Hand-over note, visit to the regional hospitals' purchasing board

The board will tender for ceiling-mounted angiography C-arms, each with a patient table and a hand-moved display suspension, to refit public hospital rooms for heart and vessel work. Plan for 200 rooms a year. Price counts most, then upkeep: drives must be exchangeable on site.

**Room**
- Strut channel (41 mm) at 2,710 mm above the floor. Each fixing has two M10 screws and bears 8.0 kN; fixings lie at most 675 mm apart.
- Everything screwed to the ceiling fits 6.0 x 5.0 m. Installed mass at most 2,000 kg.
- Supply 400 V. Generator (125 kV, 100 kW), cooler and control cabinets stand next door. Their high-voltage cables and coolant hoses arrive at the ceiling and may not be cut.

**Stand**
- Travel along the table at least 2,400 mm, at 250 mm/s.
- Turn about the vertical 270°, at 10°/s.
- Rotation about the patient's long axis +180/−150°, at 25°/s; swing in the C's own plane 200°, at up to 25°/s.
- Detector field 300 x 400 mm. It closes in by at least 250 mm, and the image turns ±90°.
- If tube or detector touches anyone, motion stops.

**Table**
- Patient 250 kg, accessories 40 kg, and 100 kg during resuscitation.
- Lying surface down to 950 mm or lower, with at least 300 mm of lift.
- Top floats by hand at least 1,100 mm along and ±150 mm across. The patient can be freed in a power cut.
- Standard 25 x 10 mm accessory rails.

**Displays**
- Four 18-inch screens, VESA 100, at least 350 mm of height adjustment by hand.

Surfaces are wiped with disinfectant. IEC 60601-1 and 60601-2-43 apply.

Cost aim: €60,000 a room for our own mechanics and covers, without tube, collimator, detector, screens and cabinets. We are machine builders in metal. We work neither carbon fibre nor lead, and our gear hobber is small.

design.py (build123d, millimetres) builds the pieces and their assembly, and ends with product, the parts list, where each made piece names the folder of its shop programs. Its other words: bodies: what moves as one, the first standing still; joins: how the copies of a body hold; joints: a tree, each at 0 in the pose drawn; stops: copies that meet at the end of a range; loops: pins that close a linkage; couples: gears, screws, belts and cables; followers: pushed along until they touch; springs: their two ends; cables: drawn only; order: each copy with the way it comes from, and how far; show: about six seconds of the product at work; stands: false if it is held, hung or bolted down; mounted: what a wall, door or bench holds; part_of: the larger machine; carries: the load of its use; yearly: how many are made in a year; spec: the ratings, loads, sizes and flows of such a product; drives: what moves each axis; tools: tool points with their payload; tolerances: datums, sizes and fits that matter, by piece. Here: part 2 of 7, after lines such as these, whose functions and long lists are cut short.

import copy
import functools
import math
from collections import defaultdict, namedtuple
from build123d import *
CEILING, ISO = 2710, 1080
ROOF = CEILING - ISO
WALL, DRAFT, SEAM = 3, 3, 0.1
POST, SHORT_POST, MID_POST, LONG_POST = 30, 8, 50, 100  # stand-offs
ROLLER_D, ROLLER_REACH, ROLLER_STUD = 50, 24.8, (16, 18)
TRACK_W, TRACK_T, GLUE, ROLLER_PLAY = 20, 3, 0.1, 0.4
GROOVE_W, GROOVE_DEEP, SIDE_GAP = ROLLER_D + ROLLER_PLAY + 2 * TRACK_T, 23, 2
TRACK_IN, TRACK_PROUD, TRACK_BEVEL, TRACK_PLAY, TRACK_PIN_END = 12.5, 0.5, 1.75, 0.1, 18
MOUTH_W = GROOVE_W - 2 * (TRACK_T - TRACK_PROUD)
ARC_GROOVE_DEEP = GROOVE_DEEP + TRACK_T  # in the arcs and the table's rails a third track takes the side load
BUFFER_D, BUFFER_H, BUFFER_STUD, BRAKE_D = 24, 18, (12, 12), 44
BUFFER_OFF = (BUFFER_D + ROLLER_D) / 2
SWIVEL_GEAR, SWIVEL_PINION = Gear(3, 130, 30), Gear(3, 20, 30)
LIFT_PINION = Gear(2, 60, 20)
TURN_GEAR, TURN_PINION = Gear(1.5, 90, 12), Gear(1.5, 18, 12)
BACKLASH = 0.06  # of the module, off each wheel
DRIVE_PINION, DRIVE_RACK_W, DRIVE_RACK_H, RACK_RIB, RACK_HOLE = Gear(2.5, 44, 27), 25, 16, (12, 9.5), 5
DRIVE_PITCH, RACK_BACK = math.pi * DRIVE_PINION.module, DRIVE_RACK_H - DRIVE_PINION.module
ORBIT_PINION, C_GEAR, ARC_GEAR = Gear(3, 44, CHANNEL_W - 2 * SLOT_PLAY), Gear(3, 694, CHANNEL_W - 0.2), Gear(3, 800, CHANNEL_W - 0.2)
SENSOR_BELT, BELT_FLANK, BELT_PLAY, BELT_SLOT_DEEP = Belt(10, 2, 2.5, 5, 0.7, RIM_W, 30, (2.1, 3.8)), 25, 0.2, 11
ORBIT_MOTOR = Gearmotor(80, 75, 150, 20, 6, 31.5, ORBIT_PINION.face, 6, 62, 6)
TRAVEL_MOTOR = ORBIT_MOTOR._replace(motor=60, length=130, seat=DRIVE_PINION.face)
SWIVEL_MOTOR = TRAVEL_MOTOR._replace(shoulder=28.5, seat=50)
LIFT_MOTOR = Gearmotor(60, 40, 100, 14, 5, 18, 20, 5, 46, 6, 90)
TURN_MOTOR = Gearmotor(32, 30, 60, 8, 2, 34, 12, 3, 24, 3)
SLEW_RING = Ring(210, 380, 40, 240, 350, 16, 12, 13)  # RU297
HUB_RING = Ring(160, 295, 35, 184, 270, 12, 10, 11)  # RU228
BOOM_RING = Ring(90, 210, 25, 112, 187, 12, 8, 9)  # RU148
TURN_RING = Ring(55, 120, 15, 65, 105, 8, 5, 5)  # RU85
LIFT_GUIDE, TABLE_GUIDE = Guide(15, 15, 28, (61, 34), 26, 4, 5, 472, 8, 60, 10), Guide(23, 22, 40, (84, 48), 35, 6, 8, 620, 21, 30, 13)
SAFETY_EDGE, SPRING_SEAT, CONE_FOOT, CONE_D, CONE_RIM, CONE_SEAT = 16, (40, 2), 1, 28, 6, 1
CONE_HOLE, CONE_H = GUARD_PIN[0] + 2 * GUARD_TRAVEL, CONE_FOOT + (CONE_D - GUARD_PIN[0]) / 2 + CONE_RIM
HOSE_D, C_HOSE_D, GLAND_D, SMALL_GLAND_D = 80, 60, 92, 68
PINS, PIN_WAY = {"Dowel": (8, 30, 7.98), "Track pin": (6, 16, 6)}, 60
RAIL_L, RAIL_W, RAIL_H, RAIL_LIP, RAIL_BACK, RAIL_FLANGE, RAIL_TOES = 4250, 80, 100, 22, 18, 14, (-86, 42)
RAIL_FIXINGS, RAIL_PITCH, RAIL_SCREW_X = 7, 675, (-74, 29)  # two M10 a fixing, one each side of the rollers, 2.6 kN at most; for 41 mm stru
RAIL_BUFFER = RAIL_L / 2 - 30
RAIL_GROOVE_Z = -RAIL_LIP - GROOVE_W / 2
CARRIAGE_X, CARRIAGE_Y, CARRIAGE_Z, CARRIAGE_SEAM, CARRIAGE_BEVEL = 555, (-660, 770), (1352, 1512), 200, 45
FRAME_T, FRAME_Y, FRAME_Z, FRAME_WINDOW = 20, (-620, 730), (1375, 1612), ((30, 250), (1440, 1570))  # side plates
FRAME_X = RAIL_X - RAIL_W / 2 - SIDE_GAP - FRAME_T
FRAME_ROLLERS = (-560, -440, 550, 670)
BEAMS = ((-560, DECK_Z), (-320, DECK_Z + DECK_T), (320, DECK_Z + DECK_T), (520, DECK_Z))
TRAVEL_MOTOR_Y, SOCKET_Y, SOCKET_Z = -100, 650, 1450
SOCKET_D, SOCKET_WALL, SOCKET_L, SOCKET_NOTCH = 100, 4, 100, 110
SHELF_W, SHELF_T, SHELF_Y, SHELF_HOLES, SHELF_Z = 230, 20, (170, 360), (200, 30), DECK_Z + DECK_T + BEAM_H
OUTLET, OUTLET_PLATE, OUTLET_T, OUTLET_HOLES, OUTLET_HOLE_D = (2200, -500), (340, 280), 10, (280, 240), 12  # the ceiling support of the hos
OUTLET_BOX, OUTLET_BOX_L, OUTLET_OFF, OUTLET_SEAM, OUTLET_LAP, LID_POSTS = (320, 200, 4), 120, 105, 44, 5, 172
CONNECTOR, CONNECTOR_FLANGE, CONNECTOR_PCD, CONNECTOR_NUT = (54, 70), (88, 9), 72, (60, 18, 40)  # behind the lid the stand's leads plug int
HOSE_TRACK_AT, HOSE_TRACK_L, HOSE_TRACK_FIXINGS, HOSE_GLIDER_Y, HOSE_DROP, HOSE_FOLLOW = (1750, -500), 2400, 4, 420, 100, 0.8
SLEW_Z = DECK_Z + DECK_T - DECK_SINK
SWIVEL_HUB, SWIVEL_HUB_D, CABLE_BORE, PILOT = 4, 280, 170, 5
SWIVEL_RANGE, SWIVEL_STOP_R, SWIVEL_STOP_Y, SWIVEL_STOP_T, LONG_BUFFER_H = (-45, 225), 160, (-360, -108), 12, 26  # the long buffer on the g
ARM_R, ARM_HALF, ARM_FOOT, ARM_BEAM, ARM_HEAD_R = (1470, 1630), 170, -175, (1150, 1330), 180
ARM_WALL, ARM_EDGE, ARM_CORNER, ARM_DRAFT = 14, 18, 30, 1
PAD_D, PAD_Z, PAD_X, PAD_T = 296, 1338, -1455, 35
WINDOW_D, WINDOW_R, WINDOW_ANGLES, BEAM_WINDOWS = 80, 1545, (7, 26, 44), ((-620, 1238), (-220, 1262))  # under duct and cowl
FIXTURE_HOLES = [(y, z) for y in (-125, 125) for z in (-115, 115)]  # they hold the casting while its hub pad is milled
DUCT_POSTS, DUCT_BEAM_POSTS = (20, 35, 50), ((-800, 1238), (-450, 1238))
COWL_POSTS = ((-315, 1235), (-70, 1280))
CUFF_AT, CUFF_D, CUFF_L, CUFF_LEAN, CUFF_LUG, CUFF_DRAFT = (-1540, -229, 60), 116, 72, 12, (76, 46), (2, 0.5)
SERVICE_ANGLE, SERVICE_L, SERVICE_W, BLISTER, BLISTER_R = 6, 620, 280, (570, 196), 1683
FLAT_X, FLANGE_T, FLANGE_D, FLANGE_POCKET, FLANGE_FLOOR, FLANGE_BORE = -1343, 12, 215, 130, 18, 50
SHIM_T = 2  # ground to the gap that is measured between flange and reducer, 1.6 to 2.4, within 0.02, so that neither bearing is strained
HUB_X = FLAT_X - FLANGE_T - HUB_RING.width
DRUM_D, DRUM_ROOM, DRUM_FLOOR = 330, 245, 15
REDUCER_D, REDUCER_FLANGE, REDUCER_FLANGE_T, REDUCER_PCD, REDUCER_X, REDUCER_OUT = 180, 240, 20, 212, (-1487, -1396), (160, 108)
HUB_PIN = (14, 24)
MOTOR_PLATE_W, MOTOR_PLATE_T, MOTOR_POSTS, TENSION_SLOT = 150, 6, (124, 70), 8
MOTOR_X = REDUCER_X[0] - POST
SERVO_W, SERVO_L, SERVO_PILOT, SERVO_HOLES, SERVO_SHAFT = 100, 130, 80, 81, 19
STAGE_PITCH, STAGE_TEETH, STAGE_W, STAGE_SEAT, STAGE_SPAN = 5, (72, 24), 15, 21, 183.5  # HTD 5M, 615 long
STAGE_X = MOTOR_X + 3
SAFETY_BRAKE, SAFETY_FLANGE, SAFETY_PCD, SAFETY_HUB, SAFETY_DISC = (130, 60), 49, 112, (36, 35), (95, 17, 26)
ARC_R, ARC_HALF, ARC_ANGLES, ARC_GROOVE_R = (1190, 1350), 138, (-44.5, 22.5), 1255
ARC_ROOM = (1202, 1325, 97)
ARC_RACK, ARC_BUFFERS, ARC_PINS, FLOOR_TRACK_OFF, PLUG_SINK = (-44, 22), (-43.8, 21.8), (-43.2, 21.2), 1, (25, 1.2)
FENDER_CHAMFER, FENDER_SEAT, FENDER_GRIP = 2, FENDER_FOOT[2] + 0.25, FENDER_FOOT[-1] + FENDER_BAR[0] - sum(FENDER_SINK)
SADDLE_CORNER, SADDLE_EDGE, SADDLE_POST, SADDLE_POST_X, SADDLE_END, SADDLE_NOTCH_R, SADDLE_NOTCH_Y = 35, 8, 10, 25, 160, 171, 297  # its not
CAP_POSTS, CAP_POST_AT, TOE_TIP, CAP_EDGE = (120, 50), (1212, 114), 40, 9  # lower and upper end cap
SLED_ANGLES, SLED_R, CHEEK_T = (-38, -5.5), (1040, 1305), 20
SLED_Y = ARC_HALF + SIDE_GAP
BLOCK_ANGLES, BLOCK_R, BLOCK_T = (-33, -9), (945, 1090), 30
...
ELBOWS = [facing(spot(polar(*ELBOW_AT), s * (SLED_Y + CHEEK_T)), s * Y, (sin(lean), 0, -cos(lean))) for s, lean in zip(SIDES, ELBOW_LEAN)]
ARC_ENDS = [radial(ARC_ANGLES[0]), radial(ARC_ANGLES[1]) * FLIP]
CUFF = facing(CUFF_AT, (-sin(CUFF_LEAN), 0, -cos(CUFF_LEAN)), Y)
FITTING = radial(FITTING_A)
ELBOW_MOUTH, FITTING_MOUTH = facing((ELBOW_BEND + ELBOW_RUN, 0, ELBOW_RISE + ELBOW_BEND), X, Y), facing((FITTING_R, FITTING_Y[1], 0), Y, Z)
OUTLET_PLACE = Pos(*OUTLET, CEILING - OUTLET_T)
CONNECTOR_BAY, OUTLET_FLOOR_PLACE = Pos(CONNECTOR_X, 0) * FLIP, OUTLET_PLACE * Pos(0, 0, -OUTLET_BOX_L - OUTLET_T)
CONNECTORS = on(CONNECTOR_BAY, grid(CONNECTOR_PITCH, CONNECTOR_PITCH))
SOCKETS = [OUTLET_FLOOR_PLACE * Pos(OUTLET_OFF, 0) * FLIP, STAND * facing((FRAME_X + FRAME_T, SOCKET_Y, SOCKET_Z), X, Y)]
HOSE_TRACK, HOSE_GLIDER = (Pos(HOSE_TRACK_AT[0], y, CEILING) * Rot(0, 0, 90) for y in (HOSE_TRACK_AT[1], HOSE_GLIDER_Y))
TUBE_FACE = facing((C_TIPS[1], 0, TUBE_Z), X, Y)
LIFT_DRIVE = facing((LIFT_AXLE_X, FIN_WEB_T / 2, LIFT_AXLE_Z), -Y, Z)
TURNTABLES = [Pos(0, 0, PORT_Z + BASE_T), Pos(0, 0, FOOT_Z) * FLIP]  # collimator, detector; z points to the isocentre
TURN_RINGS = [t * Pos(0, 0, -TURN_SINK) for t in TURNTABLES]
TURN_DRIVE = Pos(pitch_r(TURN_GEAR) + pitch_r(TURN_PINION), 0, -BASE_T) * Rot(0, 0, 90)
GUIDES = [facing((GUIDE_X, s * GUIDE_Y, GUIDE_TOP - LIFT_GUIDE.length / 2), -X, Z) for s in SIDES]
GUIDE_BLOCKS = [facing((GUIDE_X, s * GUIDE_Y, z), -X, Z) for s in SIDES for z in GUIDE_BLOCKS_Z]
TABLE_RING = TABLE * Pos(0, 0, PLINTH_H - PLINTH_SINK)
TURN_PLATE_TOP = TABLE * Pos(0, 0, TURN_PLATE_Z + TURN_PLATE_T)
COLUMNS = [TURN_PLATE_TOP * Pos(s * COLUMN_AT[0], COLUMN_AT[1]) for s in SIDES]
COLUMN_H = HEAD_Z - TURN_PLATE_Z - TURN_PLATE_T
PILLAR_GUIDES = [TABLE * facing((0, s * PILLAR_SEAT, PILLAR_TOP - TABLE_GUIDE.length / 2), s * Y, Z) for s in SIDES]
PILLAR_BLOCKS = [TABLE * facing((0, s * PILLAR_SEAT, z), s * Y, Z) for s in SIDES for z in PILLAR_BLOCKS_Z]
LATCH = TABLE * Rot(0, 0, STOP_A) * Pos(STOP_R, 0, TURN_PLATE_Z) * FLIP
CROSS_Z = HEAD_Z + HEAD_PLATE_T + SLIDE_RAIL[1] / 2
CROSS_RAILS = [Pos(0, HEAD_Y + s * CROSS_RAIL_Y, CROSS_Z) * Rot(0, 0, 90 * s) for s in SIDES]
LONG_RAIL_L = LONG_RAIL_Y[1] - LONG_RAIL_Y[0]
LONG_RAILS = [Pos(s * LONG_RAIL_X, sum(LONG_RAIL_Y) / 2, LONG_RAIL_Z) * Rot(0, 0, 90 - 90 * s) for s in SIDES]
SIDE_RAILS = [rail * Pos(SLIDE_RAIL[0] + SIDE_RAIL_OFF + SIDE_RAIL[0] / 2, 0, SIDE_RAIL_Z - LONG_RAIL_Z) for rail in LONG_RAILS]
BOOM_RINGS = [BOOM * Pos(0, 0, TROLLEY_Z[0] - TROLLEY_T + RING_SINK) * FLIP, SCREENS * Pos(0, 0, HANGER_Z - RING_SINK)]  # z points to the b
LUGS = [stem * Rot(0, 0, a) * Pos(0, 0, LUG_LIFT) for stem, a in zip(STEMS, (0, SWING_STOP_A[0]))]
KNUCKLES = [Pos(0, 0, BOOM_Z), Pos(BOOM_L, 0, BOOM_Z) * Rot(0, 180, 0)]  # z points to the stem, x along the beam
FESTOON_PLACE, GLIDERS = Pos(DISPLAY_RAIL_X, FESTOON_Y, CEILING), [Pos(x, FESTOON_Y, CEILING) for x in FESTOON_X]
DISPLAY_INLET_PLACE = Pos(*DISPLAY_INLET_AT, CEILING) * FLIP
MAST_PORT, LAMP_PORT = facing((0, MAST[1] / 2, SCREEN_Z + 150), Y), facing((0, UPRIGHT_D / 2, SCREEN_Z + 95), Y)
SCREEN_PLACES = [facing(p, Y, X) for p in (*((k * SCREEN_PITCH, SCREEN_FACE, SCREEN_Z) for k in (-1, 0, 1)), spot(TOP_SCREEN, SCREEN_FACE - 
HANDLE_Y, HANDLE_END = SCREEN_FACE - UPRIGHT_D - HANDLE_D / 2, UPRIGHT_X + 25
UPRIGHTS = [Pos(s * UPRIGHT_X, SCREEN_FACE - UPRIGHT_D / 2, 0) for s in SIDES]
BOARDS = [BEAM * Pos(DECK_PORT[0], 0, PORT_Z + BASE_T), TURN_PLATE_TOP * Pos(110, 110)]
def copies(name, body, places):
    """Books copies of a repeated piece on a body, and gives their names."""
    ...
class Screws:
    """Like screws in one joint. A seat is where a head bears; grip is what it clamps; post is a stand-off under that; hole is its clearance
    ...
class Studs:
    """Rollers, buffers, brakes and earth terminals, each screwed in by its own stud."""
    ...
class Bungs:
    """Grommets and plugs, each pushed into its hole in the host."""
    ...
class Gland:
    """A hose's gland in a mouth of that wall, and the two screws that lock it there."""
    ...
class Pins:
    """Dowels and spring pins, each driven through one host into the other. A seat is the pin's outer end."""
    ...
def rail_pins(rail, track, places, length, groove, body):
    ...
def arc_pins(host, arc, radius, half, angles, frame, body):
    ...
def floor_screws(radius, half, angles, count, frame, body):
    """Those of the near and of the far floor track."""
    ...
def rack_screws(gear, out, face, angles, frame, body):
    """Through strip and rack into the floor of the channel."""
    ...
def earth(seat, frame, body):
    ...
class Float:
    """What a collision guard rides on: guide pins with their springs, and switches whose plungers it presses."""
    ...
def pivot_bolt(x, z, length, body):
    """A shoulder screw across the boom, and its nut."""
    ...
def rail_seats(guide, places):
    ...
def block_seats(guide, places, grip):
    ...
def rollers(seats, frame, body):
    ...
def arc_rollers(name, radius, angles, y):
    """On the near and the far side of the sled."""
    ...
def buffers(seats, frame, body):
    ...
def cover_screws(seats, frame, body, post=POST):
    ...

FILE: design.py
def motor_screws(name, motor, place, grip, frame, body):
    return Screws(name, grip, on(place, grid(motor.square, motor.square), grip), frame, body)


def shaft_screw(d, place, reach, frame, body):
    return Screws(f"Shaft screw M{d}x{2 * d + 4}", 0.5, [place * Pos(0, 0, reach)], frame, body)


def pinion_screw(motor, place, frame, body):
    return shaft_screw(motor.end, place, motor.shoulder + motor.seat, frame, body)


def service_seat(angle, y):
    """On the flange of the service cover, which follows the drafted back of the arm."""
    lean = math.copysign(ARM_DRAFT, y)
    return radial(angle) * Pos(ARM_R[1] - abs(y) * tan(ARM_DRAFT) + GLUE + WALL, y, 0) * facing((0, 0, 0), (cos(lean), sin(lean), 0))


def tip_seats(x, face, out):
    return [facing((face, s * y, math.copysign(leg(r, x), -x)), out) for r, y in TIP_SCREWS for s in SIDES]


# Ceiling
RAIL_SCREW_Y = [(k - (RAIL_FIXINGS - 1) / 2) * RAIL_PITCH for k in range(RAIL_FIXINGS)]
RAIL_SCREWS = Screws("Ceiling screw M10x40", RAIL_FLANGE, [rail * facing((x, y, -RAIL_FLANGE), -Z) for rail in RAILS for y in RAIL_SCREW_Y for x in RAIL_SCREW_X], ROOM, "room")
RAIL_PINS = rail_pins("Ceiling rail", "Rail track", RAILS, RAIL_L, Pos(-RAIL_W / 2, 0, RAIL_GROOVE_Z), "room")
CONNECTOR_SCREWS = Screws("Screw M5x16", CONNECTOR_FLANGE[1], [seat for place in CONNECTORS for seat in on(place, circle(CONNECTOR_PCD, 4), CONNECTOR_FLANGE[1])], OUTLET_PLACE, "room")
LID_SCREWS = cover_screws(on(CONNECTOR_BAY, grid(LID_POSTS, LID_POSTS), OUTLET_BOX_L + WALL), OUTLET_PLACE, "room", OUTLET_BOX_L)
OUTLET_EARTH = earth(CONNECTOR_BAY, OUTLET_PLACE, "room")
OUTLET_SCREWS = Screws("Ceiling screw M10x40", OUTLET_T, on(OUTLET_PLACE * FLIP, grid(*OUTLET_HOLES)), ROOM, "room")
FESTOON_SCREWS = Screws("Ceiling screw M6x25", FESTOON_TRACK[2], [facing((x, 0, -FESTOON_TRACK[2]), -Z) for x in RAIL_SCREW_Y], FESTOON_PLACE, "room")
HOSE_TRACK_SCREWS = Screws("Ceiling screw M6x25", FESTOON_TRACK[2], [facing(((k - (HOSE_TRACK_FIXINGS - 1) / 2) * RAIL_PITCH, 0, -FESTOON_TRACK[2]), -Z) for k in range(HOSE_TRACK_FIXINGS)], HOSE_TRACK, "room")
DISPLAY_INLET_SCREWS = Screws("Ceiling screw M6x25", WALL, [Pos(s * DISPLAY_INLET_HOLES / 2, 0, WALL) for s in SIDES], DISPLAY_INLET_PLACE, "room")
RAIL_BUFFERS = buffers([rail * facing((RAIL_FLOOR, s * RAIL_BUFFER, RAIL_GROOVE_Z), -X) for rail in RAILS for s in SIDES], ROOM, "room")
TRAVEL_RACK_SCREWS = Screws("Sems screw M5x25", RACK_RIB[0], [facing((DRIVE_RACK_W / 2 + RACK_RIB[0], y, RACK_BACK - RACK_HOLE), X) for y in TRAVEL_TEETH[4::40]], TRAVEL_RACK_PLACE, "room")
SOCKET_GLANDS = [Gland("Hose gland", Pos(0, 0, SOCKET_L), SOCKET_WALL, 10, socket, body) for socket, body in zip(SOCKETS, ("room", "carriage"))]

# Carriage and swivel
CARRIAGE_EARTH = earth(facing((FRAME_X, -440, 1540), -X), STAND, "carriage")
INLET_GROMMET = Bungs("Inlet grommet", "Drive side-1", [facing((FRAME_X, SOCKET_Y, SOCKET_Z), -X)], STAND, "carriage")
CARRIAGE_ROLLERS = rollers([facing((s * (FRAME_X + FRAME_T), y, ROOF + RAIL_GROOVE_Z), s * X, Y) for s in (1, -1) for y in FRAME_ROLLERS], STAND, "carriage")
TRAVEL_MOTOR_SCREWS = motor_screws("Screw M6x30", TRAVEL_MOTOR, TRAVEL_DRIVE, FRAME_T, STAND, "carriage")
TRAVEL_PINION_SCREW = pinion_screw(TRAVEL_MOTOR, TRAVEL_DRIVE, STAND, "travel pinion")
SWIVEL_MOTOR_SCREWS = motor_screws("Screw M6x30", SWIVEL_MOTOR, SWIVEL_DRIVE, SHELF_T, STAND, "carriage")
SWIVEL_PINION_SCREW = pinion_screw(SWIVEL_MOTOR, SWIVEL_DRIVE, STAND, "swivel pinion")
SHELF_SCREWS = Screws("Screw M10x30", SHELF_T, on(Pos(0, BEAMS[2][0], SHELF_Z + SHELF_T), grid(*SHELF_HOLES)), STAND, "carriage")
SLEW_SCREWS = Screws("Screw M12x40", SLEW_RING.width - SLEW_RING.sink, on(SLEW, circle(SLEW_RING.outer_pcd, SLEW_RING.holes), SLEW_RING.width - SLEW_RING.sink), STAND, "carriage")
SWIVEL_TOP = SLEW_Z + SLEW_RING.width + SWIVEL_HUB + SWIVEL_GEAR.face
NECK_SCREWS = Screws("Screw M12x160", SWIVEL_TOP - PAD_Z, on(ROOM, circle(SLEW_RING.inner_pcd, SLEW_RING.holes), SWIVEL_TOP), STAND, "arm")
SWIVEL_GAP = 2 * math.degrees(math.asin(BUFFER_D / 2 / SWIVEL_STOP_R))
SWIVEL_STOP_SCREWS = Screws("Screw M10x30", SWIVEL_STOP_T, on(Pos(0, BEAMS[1][0], SHELF_Z + SWIVEL_STOP_T), grid(*SHELF_HOLES)), STAND, "carriage")
SWIVEL_STOPS = buffers([Rot(0, 0, a) * facing((SWIVEL_STOP_R, 0, SHELF_Z), -Z) for a in (SWIVEL_RANGE[0] - SWIVEL_GAP, SWIVEL_RANGE[1] + SWIVEL_GAP)], STAND, "carriage")
SWIVEL_PIN = Studs("Long buffer", BUFFER_STUD, [Pos(SWIVEL_STOP_R, 0, SWIVEL_TOP)], STAND, "arm")
HEAD_COVER_SCREWS, FOOT_COVER_SCREWS = (cover_screws([facing((s * 400, y, CARRIAGE_Z[0]), -Z) for s in SIDES for y in ys], STAND, "carriage") for ys in ((BEAMS[0][0], 160), (290, BEAMS[3][0])))

# Support arm and rotation joint
DUCT_Y, COWL_Y = -ARM_HALF - POST - WALL, -ARM_HALF - MID_POST - WALL
DUCT_SCREWS = cover_screws([facing(spot(p, DUCT_Y), -Y) for p in (*(polar(WINDOW_R, a) for a in DUCT_POSTS), *DUCT_BEAM_POSTS)], STAND, "arm")
COWL_SCREWS = cover_screws([facing(spot(p, COWL_Y), -Y) for p in COWL_POSTS], STAND, "arm", MID_POST)
CUFF_BACK, CUFF_SCREW_UP = -ARM_HALF - CUFF_AT[1], 30
CUFF_GRIP = WALL - (CUFF_SCREW_UP + 5) * tan(CUFF_DRAFT[1])
CUFF_SCREWS = Screws("Button screw M5x10", CUFF_GRIP, [CUFF * facing((CUFF_BACK - CUFF_GRIP, s * 24, -CUFF_SCREW_UP), -X) for s in SIDES], STAND, "arm")
CUFF_GLAND = Gland("Hose gland", CUFF * Pos(0, 0, CUFF_L - WALL) * FLIP, 0, 6, STAND, "arm")  # it hangs by its flange and swivels; the heads of its screws keep it down
FIXTURE_PLUGS = Bungs("Small plug", "Support arm-1", [facing((-leg(ARM_R[0] + (abs(y) - 5) * tan(ARM_DRAFT), abs(z) + 5), y, z), X) for y, z in FIXTURE_HOLES], STAND, "arm")
ARM_EARTH = earth(facing((-140, -ARM_HALF, 1262), -Y), STAND, "arm")
SERVICE_SCREWS = Screws("Button screw M5x10", WALL + GLUE, [service_seat(SERVICE_ANGLE + a, s * (SERVICE_W / 2 - 14)) for a in (-9, 0, 9) for s in SIDES], STAND, "arm")
REDUCER_SCREWS = Screws("Screw M10x55", REDUCER_FLANGE_T + DRUM_FLOOR, on(REDUCER, circle(REDUCER_PCD, 12, 15), REDUCER_FLANGE_T), STAND, "arm")
HUB_RING_SCREWS = Screws("Screw M10x45", HUB_RING.width - HUB_RING.sink, on(HUB, circle(HUB_RING.outer_pcd, HUB_RING.holes), HUB_RING.width - HUB_RING.sink), STAND, "arm")
FLANGE_SCREWS = Screws("Screw M12x35", SHIM_T + FLANGE_FLOOR, on(HUB, circle(REDUCER_OUT[1], 12, 15), REDUCER_X[1] + SHIM_T + FLANGE_FLOOR - HUB_X), STAND, "arc")
ARC_SEAT = -ARC_ROOM[1] - 1
ARC_SCREWS = Screws("Screw M10x55", ARC_SEAT - FLAT_X + FLANGE_T, on(HUB, circle(HUB_RING.inner_pcd, 6), ARC_SEAT - HUB_X), STAND, "arc")
HUB_PIN_SEATS = on(HUB, circle(HUB_RING.inner_pcd, 2, 90), FLAT_X + HUB_PIN[1] / 2 - HUB_X)
HUB_PINS = copies("Spring pin", "arc", [STAND * seat for seat in HUB_PIN_SEATS])
MOTOR_PLATE_SCREWS = Screws("Screw M5x12", MOTOR_PLATE_T, on(facing((MOTOR_X - MOTOR_PLATE_T, 0, 0), -X, Y), grid(*MOTOR_POSTS)), STAND, "arm", POST)
SERVO_SCREWS = Screws("Screw M6x16", MOTOR_PLATE_T, on(SERVO, grid(SERVO_HOLES, SERVO_HOLES), MOTOR_PLATE_T), STAND, "arm")
INPUT_PULLEY = facing((STAGE_X + STAGE_SEAT, 0, 0), -X, Z)
SERVO_PULLEY = facing((STAGE_X, 0, STAGE_SPAN), X, Z)
INPUT_PULLEY_SCREW = shaft_screw(6, INPUT_PULLEY, STAGE_SEAT + SAFETY_HUB[1], STAND, "reducer input")
SAFETY_SCREWS = Screws("Screw M6x55", SAFETY_FLANGE, on(SAFETY, circle(SAFETY_PCD, 3), SAFETY_FLANGE), STAND, "arm")
SERVO_PULLEY_SCREW = shaft_screw(6, SERVO_PULLEY, STAGE_SEAT, STAND, "rotation rotor")

# Outer arc and sled
ARC_PLUGS = Bungs("Plug", "Outer arc-1", [facing((-leg(ARC_R[0], abs(z) - PLUG_SINK[0] / 2) - PLUG_SINK[1], y, z), X) for z, y in circle(HUB_RING.inner_pcd, 6)], STAND, "arc")
ARC_RACK_SCREWS = rack_screws(ARC_GEAR, -1, ARC_R[0], spaced(ARC_ANGLES, 8), STAND, "arc")
ARC_TRACK_PINS, ARC_FLOOR_SCREWS = arc_pins("Outer arc-1", "Arc", ARC_GROOVE_R, ARC_HALF, ARC_PINS, STAND, "arc"), floor_screws(ARC_GROOVE_R, ARC_HALF, ARC_FLOOR_TRACK, 6, STAND, "arc")
FENDER_SCREWS = Screws("Screw M6x90", FENDER_GRIP, [foot * Pos(0, 0, FENDER_GRIP) for foot in FENDER_FEET], STAND, "arc")
SADDLE_SCREWS = cover_screws([SADDLE * Pos(s * SADDLE_POST_X, 0, SADDLE_POST + WALL) for s in SIDES], STAND, "arc", SADDLE_POST)
ARC_STOPS = buffers([facing(spot(polar(ARC_GROOVE_R, a), s * (ARC_HALF - ARC_GROOVE_DEEP)), s * Y) for s in SIDES for a in ARC_BUFFERS], STAND, "arc")
ARC_FOOT_SCREWS, ARC_TOP_SCREWS = (Screws("Button screw M5x10", grip, [end * Pos(CAP_POST_AT[0], s * CAP_POST_AT[1], post + grip) for s in SIDES], STAND, "arc", post)
                                   for end, post, grip in zip(ARC_ENDS, CAP_POSTS, (WALL, WALL + SEAM)))
CHEEK_ROLLERS, CHEEK_ECCENTRICS = (arc_rollers(name, ARC_GROOVE_R, angles, SLED_Y) for name, angles in (("Track roller", ARC_ROLLERS), ("Eccentric roller", ARC_ECCENTRICS)))

BLOCK_ROLLERS, BLOCK_ECCENTRICS = (arc_rollers(name, C_GROOVE_R, angles, SLED_Y - BLOCK_T) for name, angles in (("Track roller", C_ROLLERS), ("Eccentric roller", C_ECCENTRICS)))
BLOCK_SCREWS = [Screws("Screw M10x45", CHEEK_T, [facing(spot(polar(BLOCK_SCREW_R, a), s * (SLED_Y + CHEEK_T)), s * Y) for a in BLOCK_SCREW_ANGLES], STAND, "sled") for s in SIDES]
CHEEK_SCREWS = [Screws("Screw M10x40", CHEEK_T, [tie * facing((k * TIE_HOLES / 2, s * (SLED_Y + CHEEK_T), 0), s * Y) for tie in TIES for k in SIDES], STAND, "sled") for s in SIDES]
WEB_SCREWS = Screws("Screw M6x35", TIE_T, [tie * facing((k * TIE_HOLES / 2, 0, -s * TIE_T / 2), -s * Z) for tie, s in zip(TIES, SIDES) for k in SIDES], STAND, "sled")
CHEEKS = ("Near cheek-1", "Far cheek-1")
DOWEL_Y = SLED_Y + PINS["Dowel"][1] / 2
BLOCK_DOWELS = [Pins("Dowel", [facing(spot(polar(BLOCK_SCREW_R, a), s * DOWEL_Y), s * Y) for a in BLOCK_DOWEL_ANGLES], [(CHEEKS[k], f"Roller block-{k + 1}")] * len(BLOCK_DOWEL_ANGLES), STAND, "sled") for k, s in enumerate(SIDES)]
CHEEK_DOWELS = [Pins("Dowel", [tie * facing((k * TIE_DOWELS / 2, s * DOWEL_Y, 0), s * Y) for tie in TIES for k in SIDES], [(cheek, f"Sled tie-{n}") for n in (1, 1, 2, 2)], STAND, "sled") for cheek, s in zip(CHEEKS, SIDES)]
WEB_DOWELS = Pins("Dowel", [face * Pos(k * TIE_DOWELS / 2, 0, PINS["Dowel"][1] / 2 - TIE_T) for face in WIPERS for k in SIDES], [("Drive web-1", f"Sled tie-{n}") for n in (1, 1, 2, 2)], STAND, "sled")
WIPER_SCREWS = [Screws("Button screw M5x16", WIPER_T, on(wiper, grid(*WIPER_HOLES), WIPER_T), STAND, "sled") for wiper in WIPERS]
ORBIT_MOTOR_SCREWS = motor_screws("Screw M6x25", ORBIT_MOTOR, ORBIT_DRIVE, WEB_T, STAND, "sled")
SLED_MOTOR_SCREWS = motor_screws("Screw M6x25", ORBIT_MOTOR, SLED_DRIVE, WEB_T, STAND, "sled")
ORBIT_PINION_SCREW = pinion_screw(ORBIT_MOTOR, ORBIT_DRIVE, STAND, "orbit pinion")
SLED_PINION_SCREW = pinion_screw(ORBIT_MOTOR, SLED_DRIVE, STAND, "sled pinion")
ENCODER_GRIP = WEB_T - CAP_HEAD[4][1] - 0.5
ENCODER_SCREWS = Screws("Screw M4x16", ENCODER_GRIP, on(ENCODER * FLIP, circle(ENCODER_HOLES, 2, 90), ENCODER_GRIP), STAND, "sled")
SENSOR_PULLEY_SCREW = shaft_screw(3, ENCODER, SENSOR_Y + (SENSOR_BELT.width - WEB_T) / 2, STAND, "sensor pulley")
SLED_COVER_SCREWS = [cover_screws([facing(spot(polar(*p), s * (SLED_Y + CHEEK_T + POST + WALL)), s * Y) for p in SLED_POSTS], STAND, "sled") for s in SIDES]
ELBOW_SCREWS = [Screws("Screw M5x20", ELBOW_FLANGE[1], on(elbow, circle(ELBOW_PCD, 4)[1:], ELBOW_FLANGE[1]), STAND, "sled") for elbow in ELBOWS]
ELBOW_GLANDS = [Gland(name, ELBOW_MOUTH, (ELBOW_COLLAR - GLAND_D) / 2, 10, STAND * elbow, "sled") for elbow, name in zip(ELBOWS, ("Hose gland", "Reducing gland"))]
CHEEK_GROMMETS = [Bungs("Sled grommet", cheek, [elbow], STAND, "sled") for cheek, elbow in zip(CHEEKS, ELBOWS)]
WEB_GROMMET = Bungs("Sled grommet", "Drive web-1", [facing(spot(polar(*ELBOW_AT), WEB_T / 2), Y)], STAND, "sled")
SLED_EARTH = earth(facing(spot(polar(TIE_R, -15), -WEB_T / 2), -Y), STAND, "sled")

# C and tube end
C_RACK_SCREWS = rack_screws(C_GEAR, 1, C_R[1], spaced(C_STRIP, 16), BEAM, "C")
C_TRACK_PINS, C_FLOOR_SCREWS = arc_pins("C arc-1", "C", C_GROOVE_R, C_HALF, C_PINS, BEAM, "C"), floor_screws(C_GROOVE_R, C_HALF, C_FLOOR_TRACK, 12, BEAM, "C")
C_GROMMETS = Bungs("Grommet", "C arc-1", [c_port(*port) for port in FIN_PORTS], BEAM, "C")
FITTING_GLAND = Gland("Small gland", FITTING_MOUTH, (FITTING_D - SMALL_GLAND_D) / 2, 8, BEAM * FITTING, "C")
DECK_GROMMET = Bungs("Grommet", "Collimator deck-1", [TURNTABLES[0] * Pos(*DECK_PORT)], BEAM, "C")
C_EARTH = earth(facing((-100, -78, PORT_Z), -Z), BEAM, "C")
C_STOPS = buffers([facing(spot(polar(C_GROOVE_R, a), s * (C_HALF - ARC_GROOVE_DEEP)), s * Y) for s in SIDES for a in C_BUFFERS], BEAM, "C")
FITTING_GRIP = 10
FITTING_SCREWS = Screws("Screw M5x20", FITTING_GRIP + GLUE, [radial(FITTING_A + s * 3.7) * facing((C_R[0] - GLUE - FITTING_GRIP, k * 30, 0), -X) for s in SIDES for k in SIDES], BEAM, "C")
FITTING_EAR_SCREWS = Screws("Screw M4x20", 2 * FITTING_EAR[2], [Pos(FITTING_R + s * (FITTING_EAR[0] / 2 - 7), FITTING_EAR_Y, FITTING_EAR[2]) for s in SIDES], BEAM * FITTING, "C")
FITTING_NUTS = copies("Fitting nut", "C", [BEAM * FITTING * seat * FLIP for seat in FITTING_EAR_SCREWS.taps().seats])
BRACKET_FACE = C_TIPS[1] + TUBE_BRACKET_T
TUBE_BRACKET_SCREWS = Screws("Screw M10x45", TUBE_BRACKET_T, tip_seats(C_TIPS[1], BRACKET_FACE, X), BEAM, "C")
TUBE_SCREWS = Screws("Screw M8x40", TUBE_BRACKET_T, on(TUBE_FACE, circle(TUBE_PCD, 6), TUBE_BRACKET_T), BEAM, "C")
END_CAP_SCREWS = cover_screws([facing((BRACKET_FACE + POST + WALL, 0, z), X) for z in (TUBE_Z, -950)], BEAM, "C")
TUBE_COVER_SCREWS = [cover_screws([facing((x, s * COVER_Y, TUBE_Z + 20), s * Y) for x in TUBE_PADS], BEAM, "C") for s in SIDES]
DECK_SCREWS = Screws("Screw M8x25", BASE_T, on(TURNTABLES[0], grid(*TUBE_POSTS)), BEAM, "C")
HOOD_FLOAT = Float(*(on(TURNTABLES[0], [(x, s * y) for x in HOOD_BAR_X for s in SIDES]) for y in (HOOD_PIN_Y, HOOD_SWITCH_Y)), "C", "C", "hood", "Hood pin", "Hood spring", POST - SPRING_SEAT[1])
SPRING_SEATS = copies("Spring seat", "hood", [BEAM * pin * Pos(0, 0, HOOD_FLOAT.fitted) for pin in HOOD_FLOAT.pins.seats])
GUARD_CONES = copies("Guard cone", "C", [BEAM * pin * Pos(0, 0, POST) for pin in HOOD_FLOAT.pins.seats])
CONE_SCREWS = Screws("Screw M5x25", CONE_H, [pin * Pos(0, 0, POST + CONE_H) for pin in HOOD_FLOAT.pins.seats], BEAM, "C")
SHIELD_SCREWS = Screws("Screw M4x12", LEAD_T, on(TURNTABLES[0], circle(2 * SHIELD_R[0] + SHIELD_FLANGE, 4)[1:], LEAD_T), BEAM, "C")
HOOD_BARS = [TURNTABLES[0] * Pos(x, 0, POST + HOOD_BAR[1] / 2) for x in HOOD_BAR_X]
HOOD_SCREWS = [cover_screws([bar * facing((0, s * HOOD_Y, 0), s * Y) for bar in HOOD_BARS], BEAM, "hood", 0) for s in SIDES]

# Turntables: collimator, detector
BASES, LOADS = ("C", "lift"), ("collimator", "detector")
TURN_BASE_SCREWS = [Screws("Screw M5x20", BASE_T - TURN_SINK, on(t * FLIP, circle(TURN_RING.outer_pcd, TURN_RING.holes, 22.5), BASE_T), BEAM, b) for t, b in zip(TURNTABLES, BASES)]
TURN_GEAR_SCREWS = [Screws("Screw M5x20", TURN_RING.width - TURN_RING.sink, on(t * FLIP, circle(TURN_RING.inner_pcd, TURN_RING.holes), -TURN_RING.sink), BEAM, b) for t, b in zip(TURN_RINGS, LOADS)]
TURN_LOAD_SCREWS = [Screws("Screw M5x40", TURN_GEAR.face + TURN_HUBS[1], on(t * FLIP, circle(TURN_LOAD_PCD, 4, 45), -TURN_RING.width - TURN_HUBS[0]), BEAM, b) for t, b in zip(TURN_RINGS, LOADS)]
TURN_MOTOR_SCREWS = [motor_screws("Screw M3x16", TURN_MOTOR, t * TURN_DRIVE, BASE_T, BEAM, b) for t, b in zip(TURNTABLES, BASES)]
TURN_PINION_SCREWS = [pinion_screw(TURN_MOTOR, t * TURN_DRIVE, BEAM, f"{b} pinion") for t, b in zip(TURNTABLES, LOADS)]

# Detector lift
LIFT_BRACKET_SCREWS = Screws("Screw M10x30", 9, tip_seats(C_TIPS[0], C_TIPS[0] + 9, X), BEAM, "C")
FIN_WEB_SCREWS = Screws("Screw M6x25", 13, [facing((C_TIPS[0] + 13, 0, z), X) for z in (590, 740, 870)], BEAM, "C")
LIFT_MOTOR_SCREWS = motor_screws("Screw M5x20", LIFT_MOTOR, LIFT_DRIVE, FIN_WEB_T, BEAM, "C")
LIFT_PINION_SCREW = pinion_screw(LIFT_MOTOR, LIFT_DRIVE, BEAM, "lift pinion")
GUIDE_BLOCK_SCREWS = Screws("Sems screw M4x25", LIFT_BRACKET_T, block_seats(LIFT_GUIDE, GUIDE_BLOCKS, LIFT_BRACKET_T), BEAM, "C")
GUIDE_SCREWS = Screws("Screw M4x20", LIFT_GUIDE.seat, rail_seats(LIFT_GUIDE, GUIDES), BEAM, "lift")
BRACKET_STOP = buffers([facing((C_TIPS[0] + LIFT_BRACKET_T, LIFT_STOP_Y, LIFT_STOP_Z), X)], BEAM, "C")
SLIDE_STOPS = buffers([facing((SLIDE_X, LIFT_STOP_Y, LIFT_STOP_Z + up), -X) for up in (-BUFFER_D - OVERRUN, STROKE + BUFFER_D + OVERRUN)], BEAM, "lift")
LOOP_PORTS = (("Grommet", LOOP_Y), ("Coolant grommet", COOLANT_LOOP_Y))
BRACKET_GROMMETS = [Bungs(name, "Lift bracket-1", [facing((C_TIPS[0], y, LOOP_Z), -X)], BEAM, "C") for name, y in LOOP_PORTS]
SLIDE_GROMMETS = [Bungs(name, "Lift slide-1", [facing((SLIDE_X + BASE_T, y, LOOP_Z), X)], BEAM, "lift") for name, y in LOOP_PORTS]
RACK_Y = FIN_WEB_T / 2 - LIFT_MOTOR.shoulder - LIFT_PINION.face / 2
RACK_SCREWS = Screws("Screw M6x20", BASE_T, [facing((SLIDE_X + BASE_T, RACK_Y, z), X) for z in range(RACK_Z[0] + 30, RACK_Z[1], 110)], BEAM, "lift")
FIN_SCREWS = [cover_screws([facing((x, s * COVER_Y, z + s * FIN_STAGGER), s * Y) for x, z in FIN_POSTS], BEAM, "C", LONG_POST) for s in SIDES]
LIFT_COVER_SCREWS = [cover_screws([facing(spot(p, s * COVER_Y), s * Y) for p in LIFT_POSTS], BEAM, "lift") for s in SIDES]
LIFT_SLEEVE_SCREWS = [cover_screws([facing((SLIDE_X + BASE_T / 2, s * LIFT_SLEEVE_Y, z), s * Y) for z in LIFT_SLEEVE_POSTS], BEAM, "lift", LIFT_SLEEVE_POST) for s in SIDES]
PANEL_SCREWS = Screws("Screw M6x20", 12, on(Pos(0, 0, PLATE_Z - PLATE_T - 12) * FLIP, grid(*PANEL_HOLES)), BEAM, "detector")
GUARD_FLOAT = Float(on(ROOM, grid(*DETECTOR_POSTS), BAND_Z), [seat * FLIP for seat in on(ROOM, grid(*DETECTOR_SWITCHES), PLATE_Z - PLATE_T)], "guard", "detector", "guard")
FLOATS = (HOOD_FLOAT, GUARD_FLOAT)
GUARD_SCREWS = cover_screws(on(ROOM, grid(*DETECTOR_POSTS), PLATE_Z + WALL), BEAM, "guard", 0)

# Table
TABLE_RING_SCREWS = Screws("Screw M12x45", SLEW_RING.width - SLEW_RING.sink, on(TABLE_RING, circle(SLEW_RING.outer_pcd, SLEW_RING.holes), SLEW_RING.width - SLEW_RING.sink), ROOM, "room")
TURN_PLATE_SCREWS = Screws("Screw M12x65", SLEW_RING.width + SPACER_T, on(TABLE_RING * FLIP, circle(SLEW_RING.inner_pcd, SLEW_RING.holes)), ROOM, "pedestal")
STOP_GAP = 2 * math.degrees(math.asin((BUFFER_D + BRAKE_D) / 4 / STOP_R))
PLINTH_STOPS = buffers([TABLE * Rot(0, 0, STOP_A + s * (TABLE_SWING + STOP_GAP)) * Pos(STOP_R, 0, PLINTH_H) for s in SIDES], ROOM, "room")
TABLE_LATCH = Studs("Latch case", ROLLER_STUD, [LATCH], ROOM, "pedestal")
TABLE_EARTH = earth(TURN_PLATE_TOP * Pos(-150, 60), ROOM, "pedestal")
BATTERY_PLACE = TURN_PLATE_TOP * Pos(*BATTERY_AT)
BATTERY_SCREWS = Screws("Screw M4x12", WALL, [BATTERY_PLACE * Pos(s * BATTERY_HOLES / 2, 0, WALL) for s in SIDES], ROOM, "pedestal")
FLOOR_GROMMET = Bungs("Large grommet", "Turn plate-1", [TURN_PLATE_TOP * Pos(*FLOOR_PORT)], ROOM, "pedestal")
HEAD_GROMMET = Bungs("Large grommet", "Head plate-1", [Pos(HEAD_PORT[0], HEAD_Y + HEAD_PORT[1], HEAD_Z + HEAD_PLATE_T)], ROOM, "table head")
PILLAR_SCREWS = Screws("Screw M6x25", TABLE_GUIDE.seat, rail_seats(TABLE_GUIDE, PILLAR_GUIDES), ROOM, "pedestal")
SLEEVE_SCREWS = Screws("Screw M6x25", PACKING[1] + SLEEVE[2], block_seats(TABLE_GUIDE, PILLAR_BLOCKS, PACKING[1] + SLEEVE[2]), ROOM, "table head")
COLUMN_FOOT_SCREWS = Screws("Screw M10x30", COLUMN_FOOT[2], [seat for c in COLUMNS for seat in on(c, grid(*COLUMN_HOLES[0]), COLUMN_FOOT[2])], ROOM, "pedestal")
COLUMN_HEAD_SCREWS = Screws("Screw M10x45", HEAD_PLATE_T, [seat for c in COLUMNS for seat in on(c, grid(*COLUMN_HOLES[1]), COLUMN_H + HEAD_PLATE_T)], ROOM, "table head")
LOWER_SHROUDS, UPPER_SHROUDS = ([Pos(0, y, 0) * Rot(0, 0, 90 - 90 * s) for s in SIDES] for y in (PIVOT_Y, HEAD_Y))
LOWER_SHROUD_SCREWS = Screws("Button screw M5x10", SHROUD_T, [p * facing((s * (TURN_PLATE[0] / 2 + SHROUD_T), y, TURN_PLATE_Z + TURN_PLATE_T / 2), s * X) for p in LOWER_SHROUDS for s in SIDES for y in (30, 150)], ROOM, "pedestal")
UPPER_SHROUD_SCREWS = Screws("Button screw M5x10", 2 * SHROUD_T, [p * facing((s * (HEAD_PLATE[0] / 2 + SHROUD_T), y, HEAD_Z + HEAD_PLATE_T / 2), s * X) for p in UPPER_SHROUDS for s in SIDES for y in (30, 90, 210)], ROOM, "table head")
SHROUD_GROMMETS = [Bungs("Grommet", f"Lower shroud-{k + 1}", [p * facing((TURN_PLATE[0] / 2 + SHROUD_T, *SHROUD_PORT), X)], ROOM, "pedestal") for k, p in enumerate(LOWER_SHROUDS)]
RAIL_SPINE = (SLIDE_RAIL[0] + GROOVE_DEEP) / 2
CROSS_SCREWS = Screws("Screw M8x55", HEAD_PLATE_T, [rail * facing((RAIL_SPINE, y, HEAD_Z - CROSS_Z), -Z) for rail in CROSS_RAILS for y in CROSS_RAIL_SCREWS], ROOM, "table head")
CROSS_FOOT_SCREWS = Screws("Screw M8x30", CROSS_FOOT[1], [rail * Pos(CROSS_FOOT_SCREW, y, CROSS_FOOT[1] - SLIDE_RAIL[1] / 2) for rail in CROSS_RAILS for y in CROSS_RAIL_SCREWS], ROOM, "table head")
CROSS_STOP_Y, LONG_STOP_Y = CROSS_ROLLERS + FLOAT_ACROSS + BUFFER_OFF, sum(LONG_RAIL_Y) / 2 - LONG_ROLLERS[0] + FLOAT_ALONG[1] + BUFFER_OFF
CROSS_STOPS = buffers([rail * facing((GROOVE_DEEP, s * CROSS_STOP_Y, 0), -X) for rail in CROSS_RAILS for s in SIDES], ROOM, "table head")
CROSS_PINS, LONG_PINS = rail_pins("Cross rail", "Cross track", CROSS_RAILS, CROSS_RAIL_L, ROOM, "table head"), rail_pins("Long rail", "Long track", LONG_RAILS, LONG_RAIL_L, ROOM, "top")
LONG_STOPS = buffers([rail * facing((GROOVE_DEEP, s * LONG_STOP_Y, 0), -X) for rail in LONG_RAILS for s in SIDES], ROOM, "top")
CROSS_FACES = [rail * facing((-SIDE_GAP, 0, 0), X, Y) for rail in CROSS_RAILS]
LONG_FACES = [facing((s * (LONG_RAIL_X - SIDE_GAP), HEAD_Y, LONG_RAIL_Z), s * X, Y) for s in SIDES]
CROSS_WHEELS = rollers([f * Pos(s * CROSS_ROLLERS, 0, 0) for f in CROSS_FACES for s in SIDES], ROOM, "cross slide")
LONG_WHEELS = rollers([f * Pos(y - HEAD_Y, 0, 0) for f in LONG_FACES for y in LONG_ROLLERS], ROOM, "cross slide")
FLOAT_BRAKES = Studs("Table brake", ROLLER_STUD, [f * Pos(s * BRAKE_PAIR / 2, 0, 0) for f in CROSS_FACES + LONG_FACES for s in SIDES], ROOM, "cross slide")
FLOAT_SENSORS = Studs("Read head", READ_HEAD, [CROSS_FACES[0] * Pos(0, SCALE_Z, -FRAME_T) * FLIP, LONG_FACES[1] * Pos(READ_HEAD_Y, -SCALE_Z, -FRAME_T) * FLIP], ROOM, "cross slide")
SWIVEL_SENSOR = Studs("Read head", READ_HEAD, [TURN_PLATE_TOP * Pos(0, SCALE_RING[0])], ROOM, "pedestal")
TOP_SEATS = [rail * Pos(RAIL_SPINE, y, SLIDE_RAIL[1] / 2) for rail in LONG_RAILS for y in TOP_SCREWS]
TABLETOP_SCREWS = Screws("Screw M8x55", TOP_T - TOP_SINK, [seat * Pos(0, 0, TOP_T - TOP_SINK) for seat in TOP_SEATS if seat.position.Y < TOP[-1][1]], ROOM, "top")
FOOT_DECK_SCREWS = Screws("Screw M8x25", FOOT_DECK_T, [seat * Pos(0, 0, FOOT_DECK_T) for seat in TOP_SEATS if seat.position.Y > TOP[-1][1]], ROOM, "top")
SIDE_RAIL_BOLTS = Screws("Countersunk screw M8x70", SIDE_RAIL[0] + SIDE_RAIL_OFF, [rail * facing((SIDE_RAIL[0] / 2, y, 0), X) for rail in SIDE_RAILS for y in SIDE_RAIL_SCREWS], ROOM, "top")
SIDE_RAIL_SLEEVES = copies("Rail spacer", "top", [seat * Pos(0, 0, -SIDE_RAIL_BOLTS.grip) for seat in SIDE_RAIL_BOLTS.seats])
TOUCH_PLACE = Pos(*TOUCH_AT, TOP_Z + FOOT_DECK_T)
TOUCH_SCREWS = Screws("Screw M5x16", 6, on(TOUCH_PLACE, circle(90, 2), 6), ROOM, "top")

# Display suspension
TROLLEY_Y = DISPLAY_RAIL_Y - RAIL_W / 2 - SIDE_GAP
TROLLEY_WHEELS = rollers([facing((k * TROLLEY_ROLLERS, s * TROLLEY_Y, CEILING + RAIL_GROOVE_Z), s * Y, X) for s in SIDES for k in SIDES], TROLLEY, "trolley")
TROLLEY_HALVES, TROLLEY_BELLY = (ROOM, Rot(0, 0, 180)), TROLLEY_Z[0] - TROLLEY_T - MID_POST - WALL
*TROLLEY_SEATS, LOOM_CLIP = [half * facing((s * TROLLEY_POSTS[0] / 2, -y, TROLLEY_BELLY), -Z, -Y) for half in TROLLEY_HALVES[::-1] for s in SIDES for y in TROLLEY_POSTS[1]]
CLIP_W, CLIP_T, CLIP_EYE = 20, 1.5, (30, 0, 18)
TROLLEY_COVER_SCREWS = cover_screws(TROLLEY_SEATS, TROLLEY, "trolley", MID_POST)
CLIP_SCREW = Screws("Button screw M5x10", WALL + CLIP_T, [LOOM_CLIP * Pos(0, 0, CLIP_T)], TROLLEY, "trolley", MID_POST)
TROLLEY_STOP = buffers([facing((-SWING_STOP_R, 0, TROLLEY_Z[0] - TROLLEY_T), -Z)], TROLLEY, "trolley")
KNUCKLE_BODIES = ("boom", "boom head")
LUG_STOPS = [buffers([lug * Pos(SWING_STOP_R, 0, 0) * FLIP], ROOM, body) for lug, body in zip(LUGS, KNUCKLE_BODIES)]
HANGER_STOP = buffers([Rot(0, 0, SWING_STOP_A[1]) * Pos(SWING_STOP_R, 0, HANGER_Z)], SCREENS, "screens")
BOOM_GROMMETS = [Bungs("Boom grommet", f"Knuckle cap-{k + 1}", [KNUCKLES[k] * Pos(0, 0, STEM_Z)], BOOM, body) for k, body in enumerate(KNUCKLE_BODIES)]
FORK_W = BOOM_BOX[0] + 2 * FORK_T
KNUCKLE_BOLTS = [[pivot_bolt(x, 0, FORK_W, body), pivot_bolt(x, LINK_RISE, KNUCKLE_W, body)] for x, body in zip((0, BOOM_L), KNUCKLE_BODIES)]
STRUT_BOLTS = [pivot_bolt(0, -STRUT_DROP, KNUCKLE_W, "boom"), pivot_bolt(STRUT_X, 0, BOOM_BOX[0], "boom beam")]
FORK_BUSHES = copies("Fork bush", "boom beam", [BOOM * k * facing((0, s * BOOM_BOX[0] / 2, 0), -s * Y) for k in KNUCKLES for s in SIDES])

LINK_BUSHES = copies("Link bush", "level link", [BOOM * pivot(x, LINK_RISE, LINK_BAR[0] / 2) for x in (0, BOOM_L)])
LINK_SLEEVES = [copies("Link spacer", body, [BOOM * facing((x, s * (KNUCKLE_W / 2 - KNUCKLE_T), BOOM_Z + LINK_RISE), -s * Y) for s in SIDES]) for x, body in zip((0, BOOM_L), KNUCKLE_BODIES)]
MAST_GROMMET = Bungs("Boom grommet", "Screen mast-1", [MAST_PORT], SCREENS, "screens")
UPRIGHT_PLUGS = [Bungs("Tube plug", f"Upright-{k + 1}", [place * Pos(0, 0, UPRIGHT_Z[0]) * FLIP], SCREENS, "screens") for k, place in enumerate(UPRIGHTS)]
LAMP_BUNGS = [Bungs(name, f"Upright-{k + 1}", [UPRIGHTS[k] * LAMP_PORT], SCREENS, "screens") for k, name in enumerate(("Small grommet", "Small plug"))]
HANDLE_PLUGS = Bungs("Handle plug", "Handle rail-1", [facing((s * HANDLE_END, HANDLE_Y, HANDLE_Z), s * X) for s in SIDES], SCREENS, "screens")
SCREEN_EARTH = earth(facing((-SCREEN_PITCH / 2, -MAST[1] / 2, SCREEN_Z + 30), Y), SCREENS, "screens")
BOOM_OUTER_SCREWS = [Screws("Screw M8x30", TROLLEY_T - RING_SINK, on(r * FLIP, circle(BOOM_RING.outer_pcd, BOOM_RING.holes), TROLLEY_T - RING_SINK), ROOM, b) for r, b in zip(BOOM_RINGS, ("trolley", "screens"))]
BOOM_INNER_SCREWS = [Screws("Screw M8x30", BOOM_RING.width - BOOM_RING.sink, on(r * FLIP, circle(BOOM_RING.inner_pcd, BOOM_RING.holes), -BOOM_RING.sink), ROOM, b) for r, b in zip(BOOM_RINGS, KNUCKLE_BODIES)]
BOOM_HALF = FORK_W / 2 + FORK_POST[1] + WALL
BOOM_COVER_SCREWS = [cover_screws([k * facing((FORK_POST[0], s * BOOM_HALF, 0), s * Y) for k in KNUCKLES], BOOM, "boom beam", FORK_POST[1]) for s in SIDES]
BARREL_COVER_SCREWS = [cover_screws([facing((x, s * BOOM_HALF, BOOM_Z), s * Y) for x in BARREL_POSTS], BOOM, "boom beam", FORK_POST[1]) for s in SIDES]
SCREEN_SCREWS = Screws("Screw M4x16", BAR_T, [seat for p in SCREEN_PLACES for seat in on(p, grid(VESA, VESA), BAR_T)], SCREENS, "screens")
HANDLE_SCREWS = Screws("Screw M6x30", HANDLE_D, [facing((s * UPRIGHT_X, HANDLE_Y - HANDLE_D / 2, HANDLE_Z), -Y) for s in SIDES], SCREENS, "screens")
HANDLE_HUB_SCREWS = Screws("Screw M6x20", MAST[2], [facing((0, MAST[2] - MAST[1] / 2, HANDLE_Z + s * 30), Y) for s in SIDES], SCREENS, "screens")

BOARD_BODIES = ("C", "pedestal")
BOARD_SCREWS = [Screws("Screw M3x6", BOARD[2], on(b, grid(*BOARD_HOLES), SHORT_POST + BOARD[2]), ROOM, body, SHORT_POST) for b, body in zip(BOARDS, BOARD_BODIES)]

# ------------------------------------------------------------------ features
Bow = namedtuple("Bow", "x y")  # in an outline: the edge between its neighbours is an arc through this point
Turned = namedtuple("Turned", "outside inside")  # steps of (diameter, from, to) along z


def block(x, y, z, mode=Mode.ADD):
    with Locations((sum(x) / 2, sum(y) / 2, sum(z) / 2)):
        Box(abs(x[1] - x[0]), abs(y[1] - y[0]), abs(z[1] - z[0]), mode=mode)


def boss(places, d, height, mode=Mode.ADD):
    """Round bosses that stand on the places; a negative height goes under them."""
    with Locations(*places):
        Cylinder(d / 2, abs(height), align=UP if height > 0 else DOWN, mode=mode)


def bore(places, d, depth):
    boss([place * Pos(0, 0, 1) for place in places], d, -depth - 1, Mode.SUBTRACT)


def clear(*joints, place=ROOM):
    for screws in joints:
        bore([place.inverse() * seat for seat in screws.seats], screws.hole, screws.grip + 1)


def counterbore(screws, depth, place=ROOM):
    boss([place.inverse() * seat for seat in screws.seats], CAP_HEAD[screws.d][0] + 1.5, depth, Mode.SUBTRACT)


def countersink(screws, place=ROOM):
    with Locations(*[place.inverse() * seat * Pos(0, 0, 1) * Rot(0, 0, 45) for seat in screws.seats]):
        CounterSinkHole(screws.hole / 2, SUNK_HEAD[screws.d][0] / 2 + 1, screws.grip + 2, 90)


def pin_holes(*joints, place=ROOM, past=3):
    """Right through what lies above the pins, and past their tips."""
    for pins in joints:
        bore([place.inverse() * seat * Pos(0, 0, PIN_WAY) for seat in pins.seats], pins.hole, PIN_WAY + pins.length + past)


def tap(*holes):
    for taps in holes:
        bore(taps.seats, taps.d, taps.depth)


def keyway(motor, length):
    """DIN 6885, toward +x."""
    block((0, key_top(motor) + 0.2), (-motor.key / 2 - FIT / 2, motor.key / 2 + FIT / 2), (0, length), Mode.SUBTRACT)


def key_top(motor):
    return motor.shaft / 2 + 0.4 * motor.key


def outline(points, radius=0):
    """A closed sketch through the points, its corners rounded."""
    edges = []
    for before, point, after in zip([points[-1], *points], points, [*points[1:], points[0]]):
        if isinstance(point, Bow):
            edges.append(Edge.make_three_point_arc(before, tuple(point), after))
        elif not isinstance(after, Bow):
            edges.append(Edge.make_line(point, after))
    face = Face(Wire(edges))
    face = face.fillet_2d(radius, face.vertices()) if radius else face
    return face if face.normal_at().Z > 0 else -face


def bow(radius, start, end):
    return polar(radius, start), Bow(*polar(radius, (start + end) / 2)), polar(radius, end)


def sector(radii, angles, radius=0):
    return outline([*bow(radii[0], *angles), *bow(radii[1], *angles[::-1])], radius)


def rounded(x, y, radius):
    return outline([(x[0], y[0]), (x[1], y[0]), (x[1], y[1]), (x[0], y[1])], radius)


def centred(length, width, radius=0):
    return rounded((-length / 2, length / 2), (-width / 2, width / 2), radius)


def slab(face, plane, thickness, mode=Mode.ADD):
    extrude(plane.location * face, amount=thickness, dir=plane.z_dir, mode=mode)


def inset(face, by):
    """The outline of a smooth sketch, moved inward."""
    edges = face.outer_wire().order_edges()
    by *= 1 if face.is_inside(edges[0] @ 0.5 + Z.cross(edges[0] % 0.5)) else -1
    moved = lambda edge, t: tuple(edge @ t + Z.cross(edge % t) * by)[:2]
    return outline([p for edge in edges for p in (moved(edge, 0), Bow(*moved(edge, 0.5)))[:1 + (edge.geom_type == GeomType.CIRCLE)]])


def pan(face, plane, depth, edge, wall=0, skirt=0, lean=DRAFT):
    """A drafted body with a round edge that stands on the plane. With wall: the room inside it, which a skirt carries on under the rim."""
    with BuildPart() as body:
        slab(inset(face, wall / cos(lean)), Plane.XY.offset(-skirt), depth - wall + skirt)
        draft(body.faces().sort_by(Axis.Z)[1:-1], Plane.XY, lean)
        fillet(body.faces().sort_by(Axis.Z)[-1].edges(), edge - wall)
    return plane.location * body.solid()


def tub(x, y, depth, edge, bevels, wall=0, skirt=0):
    """A drafted box on the XY plane, bevelled by planes that face outward, every edge but the rim's rounded."""
    with BuildPart() as body:
        slab(rounded((x[0] + wall, x[1] - wall), (y[0] + wall, y[1] - wall), 0), Plane.XY.offset(-skirt), depth - wall + skirt)
        draft(body.faces().sort_by(Axis.Z)[1:-1], Plane.XY, DRAFT)
        for bevel in bevels:
            split(bisect_by=bevel.offset(-wall), keep=Keep.BOTTOM)
        fillet(body.edges().filter_by(lambda e: e.center().Z > 1 - skirt), edge - wall)
    return body.solid()


def handed(body, s):
    return body if s < 0 else body.mirror(Plane.XZ)


def shell(body, *args, seam=SEAM):
    add(body(*args, skirt=-seam))
    add(body(*args, wall=WALL, skirt=2), mode=Mode.SUBTRACT)


def trim(x=(-5000, 5000), y=(-5000, 5000), z=(-5000, 5000)):
    block(x, y, z, Mode.INTERSECT)


def lathe_section(piece, lead_in=1):
    """The half section of a turned piece as (r, z) points, anticlockwise, every outer corner chamfered."""
    corners = [(d / 2, z) for d, *ends in piece.outside for z in ends] + [(d / 2, z) for d, *ends in piece.inside[::-1] for z in ends[::-1]]
    points = []
    for before, corner, after in zip(corners[-1:] + corners, corners, corners[1:] + corners[:1]):
        a, b = Vector(*before) - Vector(*corner), Vector(*after) - Vector(*corner)
        if corner[0] and b.cross(a).Z > 0:
            points += [tuple(Vector(*corner) + edge.normalized() * lead_in)[:2] for edge in (a, b)]
        else:
            points.append(corner)
    return points


def turn(piece, lead_in=1):
    revolve(Plane.XZ.location * outline(lathe_section(piece, lead_in)), Axis.Z)


def arc_sweep(section, angles, mode=Mode.ADD):
    """A section in (radius, y) swept round the orbit axis."""
    revolve(radial(angles[0]) * section, Axis.Y, angles[1] - angles[0], mode=mode)


def tip_d(gear):
    return gear.module * (gear.teeth + 2)


@functools.cache
def tooth_gaps(gear):
    """Involute gaps of 20 degrees, 2.25 modules deep; a tooth points along +x."""
    pitch, root, over = pitch_r(gear), pitch_r(gear) - 1.25 * gear.module, tip_d(gear) / 2 + 0.2
    base = pitch * cos(20)
    involute = lambda r: math.sqrt(max((r / base) ** 2 - 1, 0)) - math.acos(min(base / r, 1))
    point = lambda r, s: (r * math.cos(half := (math.pi / 2 + BACKLASH) / gear.teeth - involute(pitch) + involute(r)), s * r * math.sin(half))
    low = max(base, root)
    flanks = [[*([point(root, s)] if low > root else []), point(low, s), Bow(*point((low + over) / 2, s)), point(over, s)] for s in SIDES]
    gap = [*flanks[0][::-1], *flanks[1]]
    turned = lambda p, a: (Bow if isinstance(p, Bow) else lambda *xy: xy)(p[0] * cos(a) - p[1] * sin(a), p[0] * sin(a) + p[1] * cos(a))
    teeth = outline([turned(p, 360 * (k + 0.5) / gear.teeth) for k in range(gear.teeth) for p in gap])
    return Face(Wire.make_circle(over + 5), [teeth.outer_wire()])


def hob(gear, z):
    slab(tooth_gaps(gear), Plane.XY.offset(z), gear.face, Mode.SUBTRACT)


def tooth_points(teeth, tip, heights, flank):
    """A row of straight-flanked teeth, as (along, height); heights are those of root and tip."""
    low, high = heights
    root = tip / 2 + (high - low) * tan(flank)
    return [(middle + along, up) for middle in teeth for along, up in ((-root, low), (-tip / 2, high), (tip / 2, high), (root, low))]


def rack_points(teeth, m):
    """Heights count from the pitch line; the rack ends in the middle of a gap."""
    half = math.pi * m / 2
    row = tooth_points(teeth, half - BACKLASH * m - 2 * m * tan(20), (-1.25 * m, m), 20)
    return [(teeth[0] - half, -1.25 * m), *row, (teeth[-1] + half, -1.25 * m)]


def curved_row(points, back, radius, out, zero=0):
    """The sketch of a toothed strip laid round the orbit axis."""
    angle = lambda along: zero + math.degrees(along / radius)
    return outline([*(polar(radius + out * up, angle(along)) for along, up in points), *bow(radius - out * back, angle(points[-1][0]), angle(points[0][0]))])


def mirrored(half):
    return [*half, *((r, -y) for r, y in half[::-1])]


def grooved(radii, half, groove_r, stock, edge=4):
    """One side of an arc's section, from its inner to its outer face. The seats of the tracks are milled from the solid."""
    seat = [(across / 2, half - TRACK_IN + s * TRACK_W / 2) for across, s in ((MOUTH_W, 1), (GROOVE_W, 1), (GROOVE_W, -1), (MOUTH_W, -1))]
    flank = [(MOUTH_W / 2 - stock, half), *([] if stock else seat), (MOUTH_W / 2 - stock, half - ARC_GROOVE_DEEP + stock)]
    return [(radii[0], half - edge), (radii[0] + edge, half), *((groove_r + s * off, y) for s in SIDES for off, y in flank[::-s]), (radii[1] - edge, half), (radii[1], half - edge)]
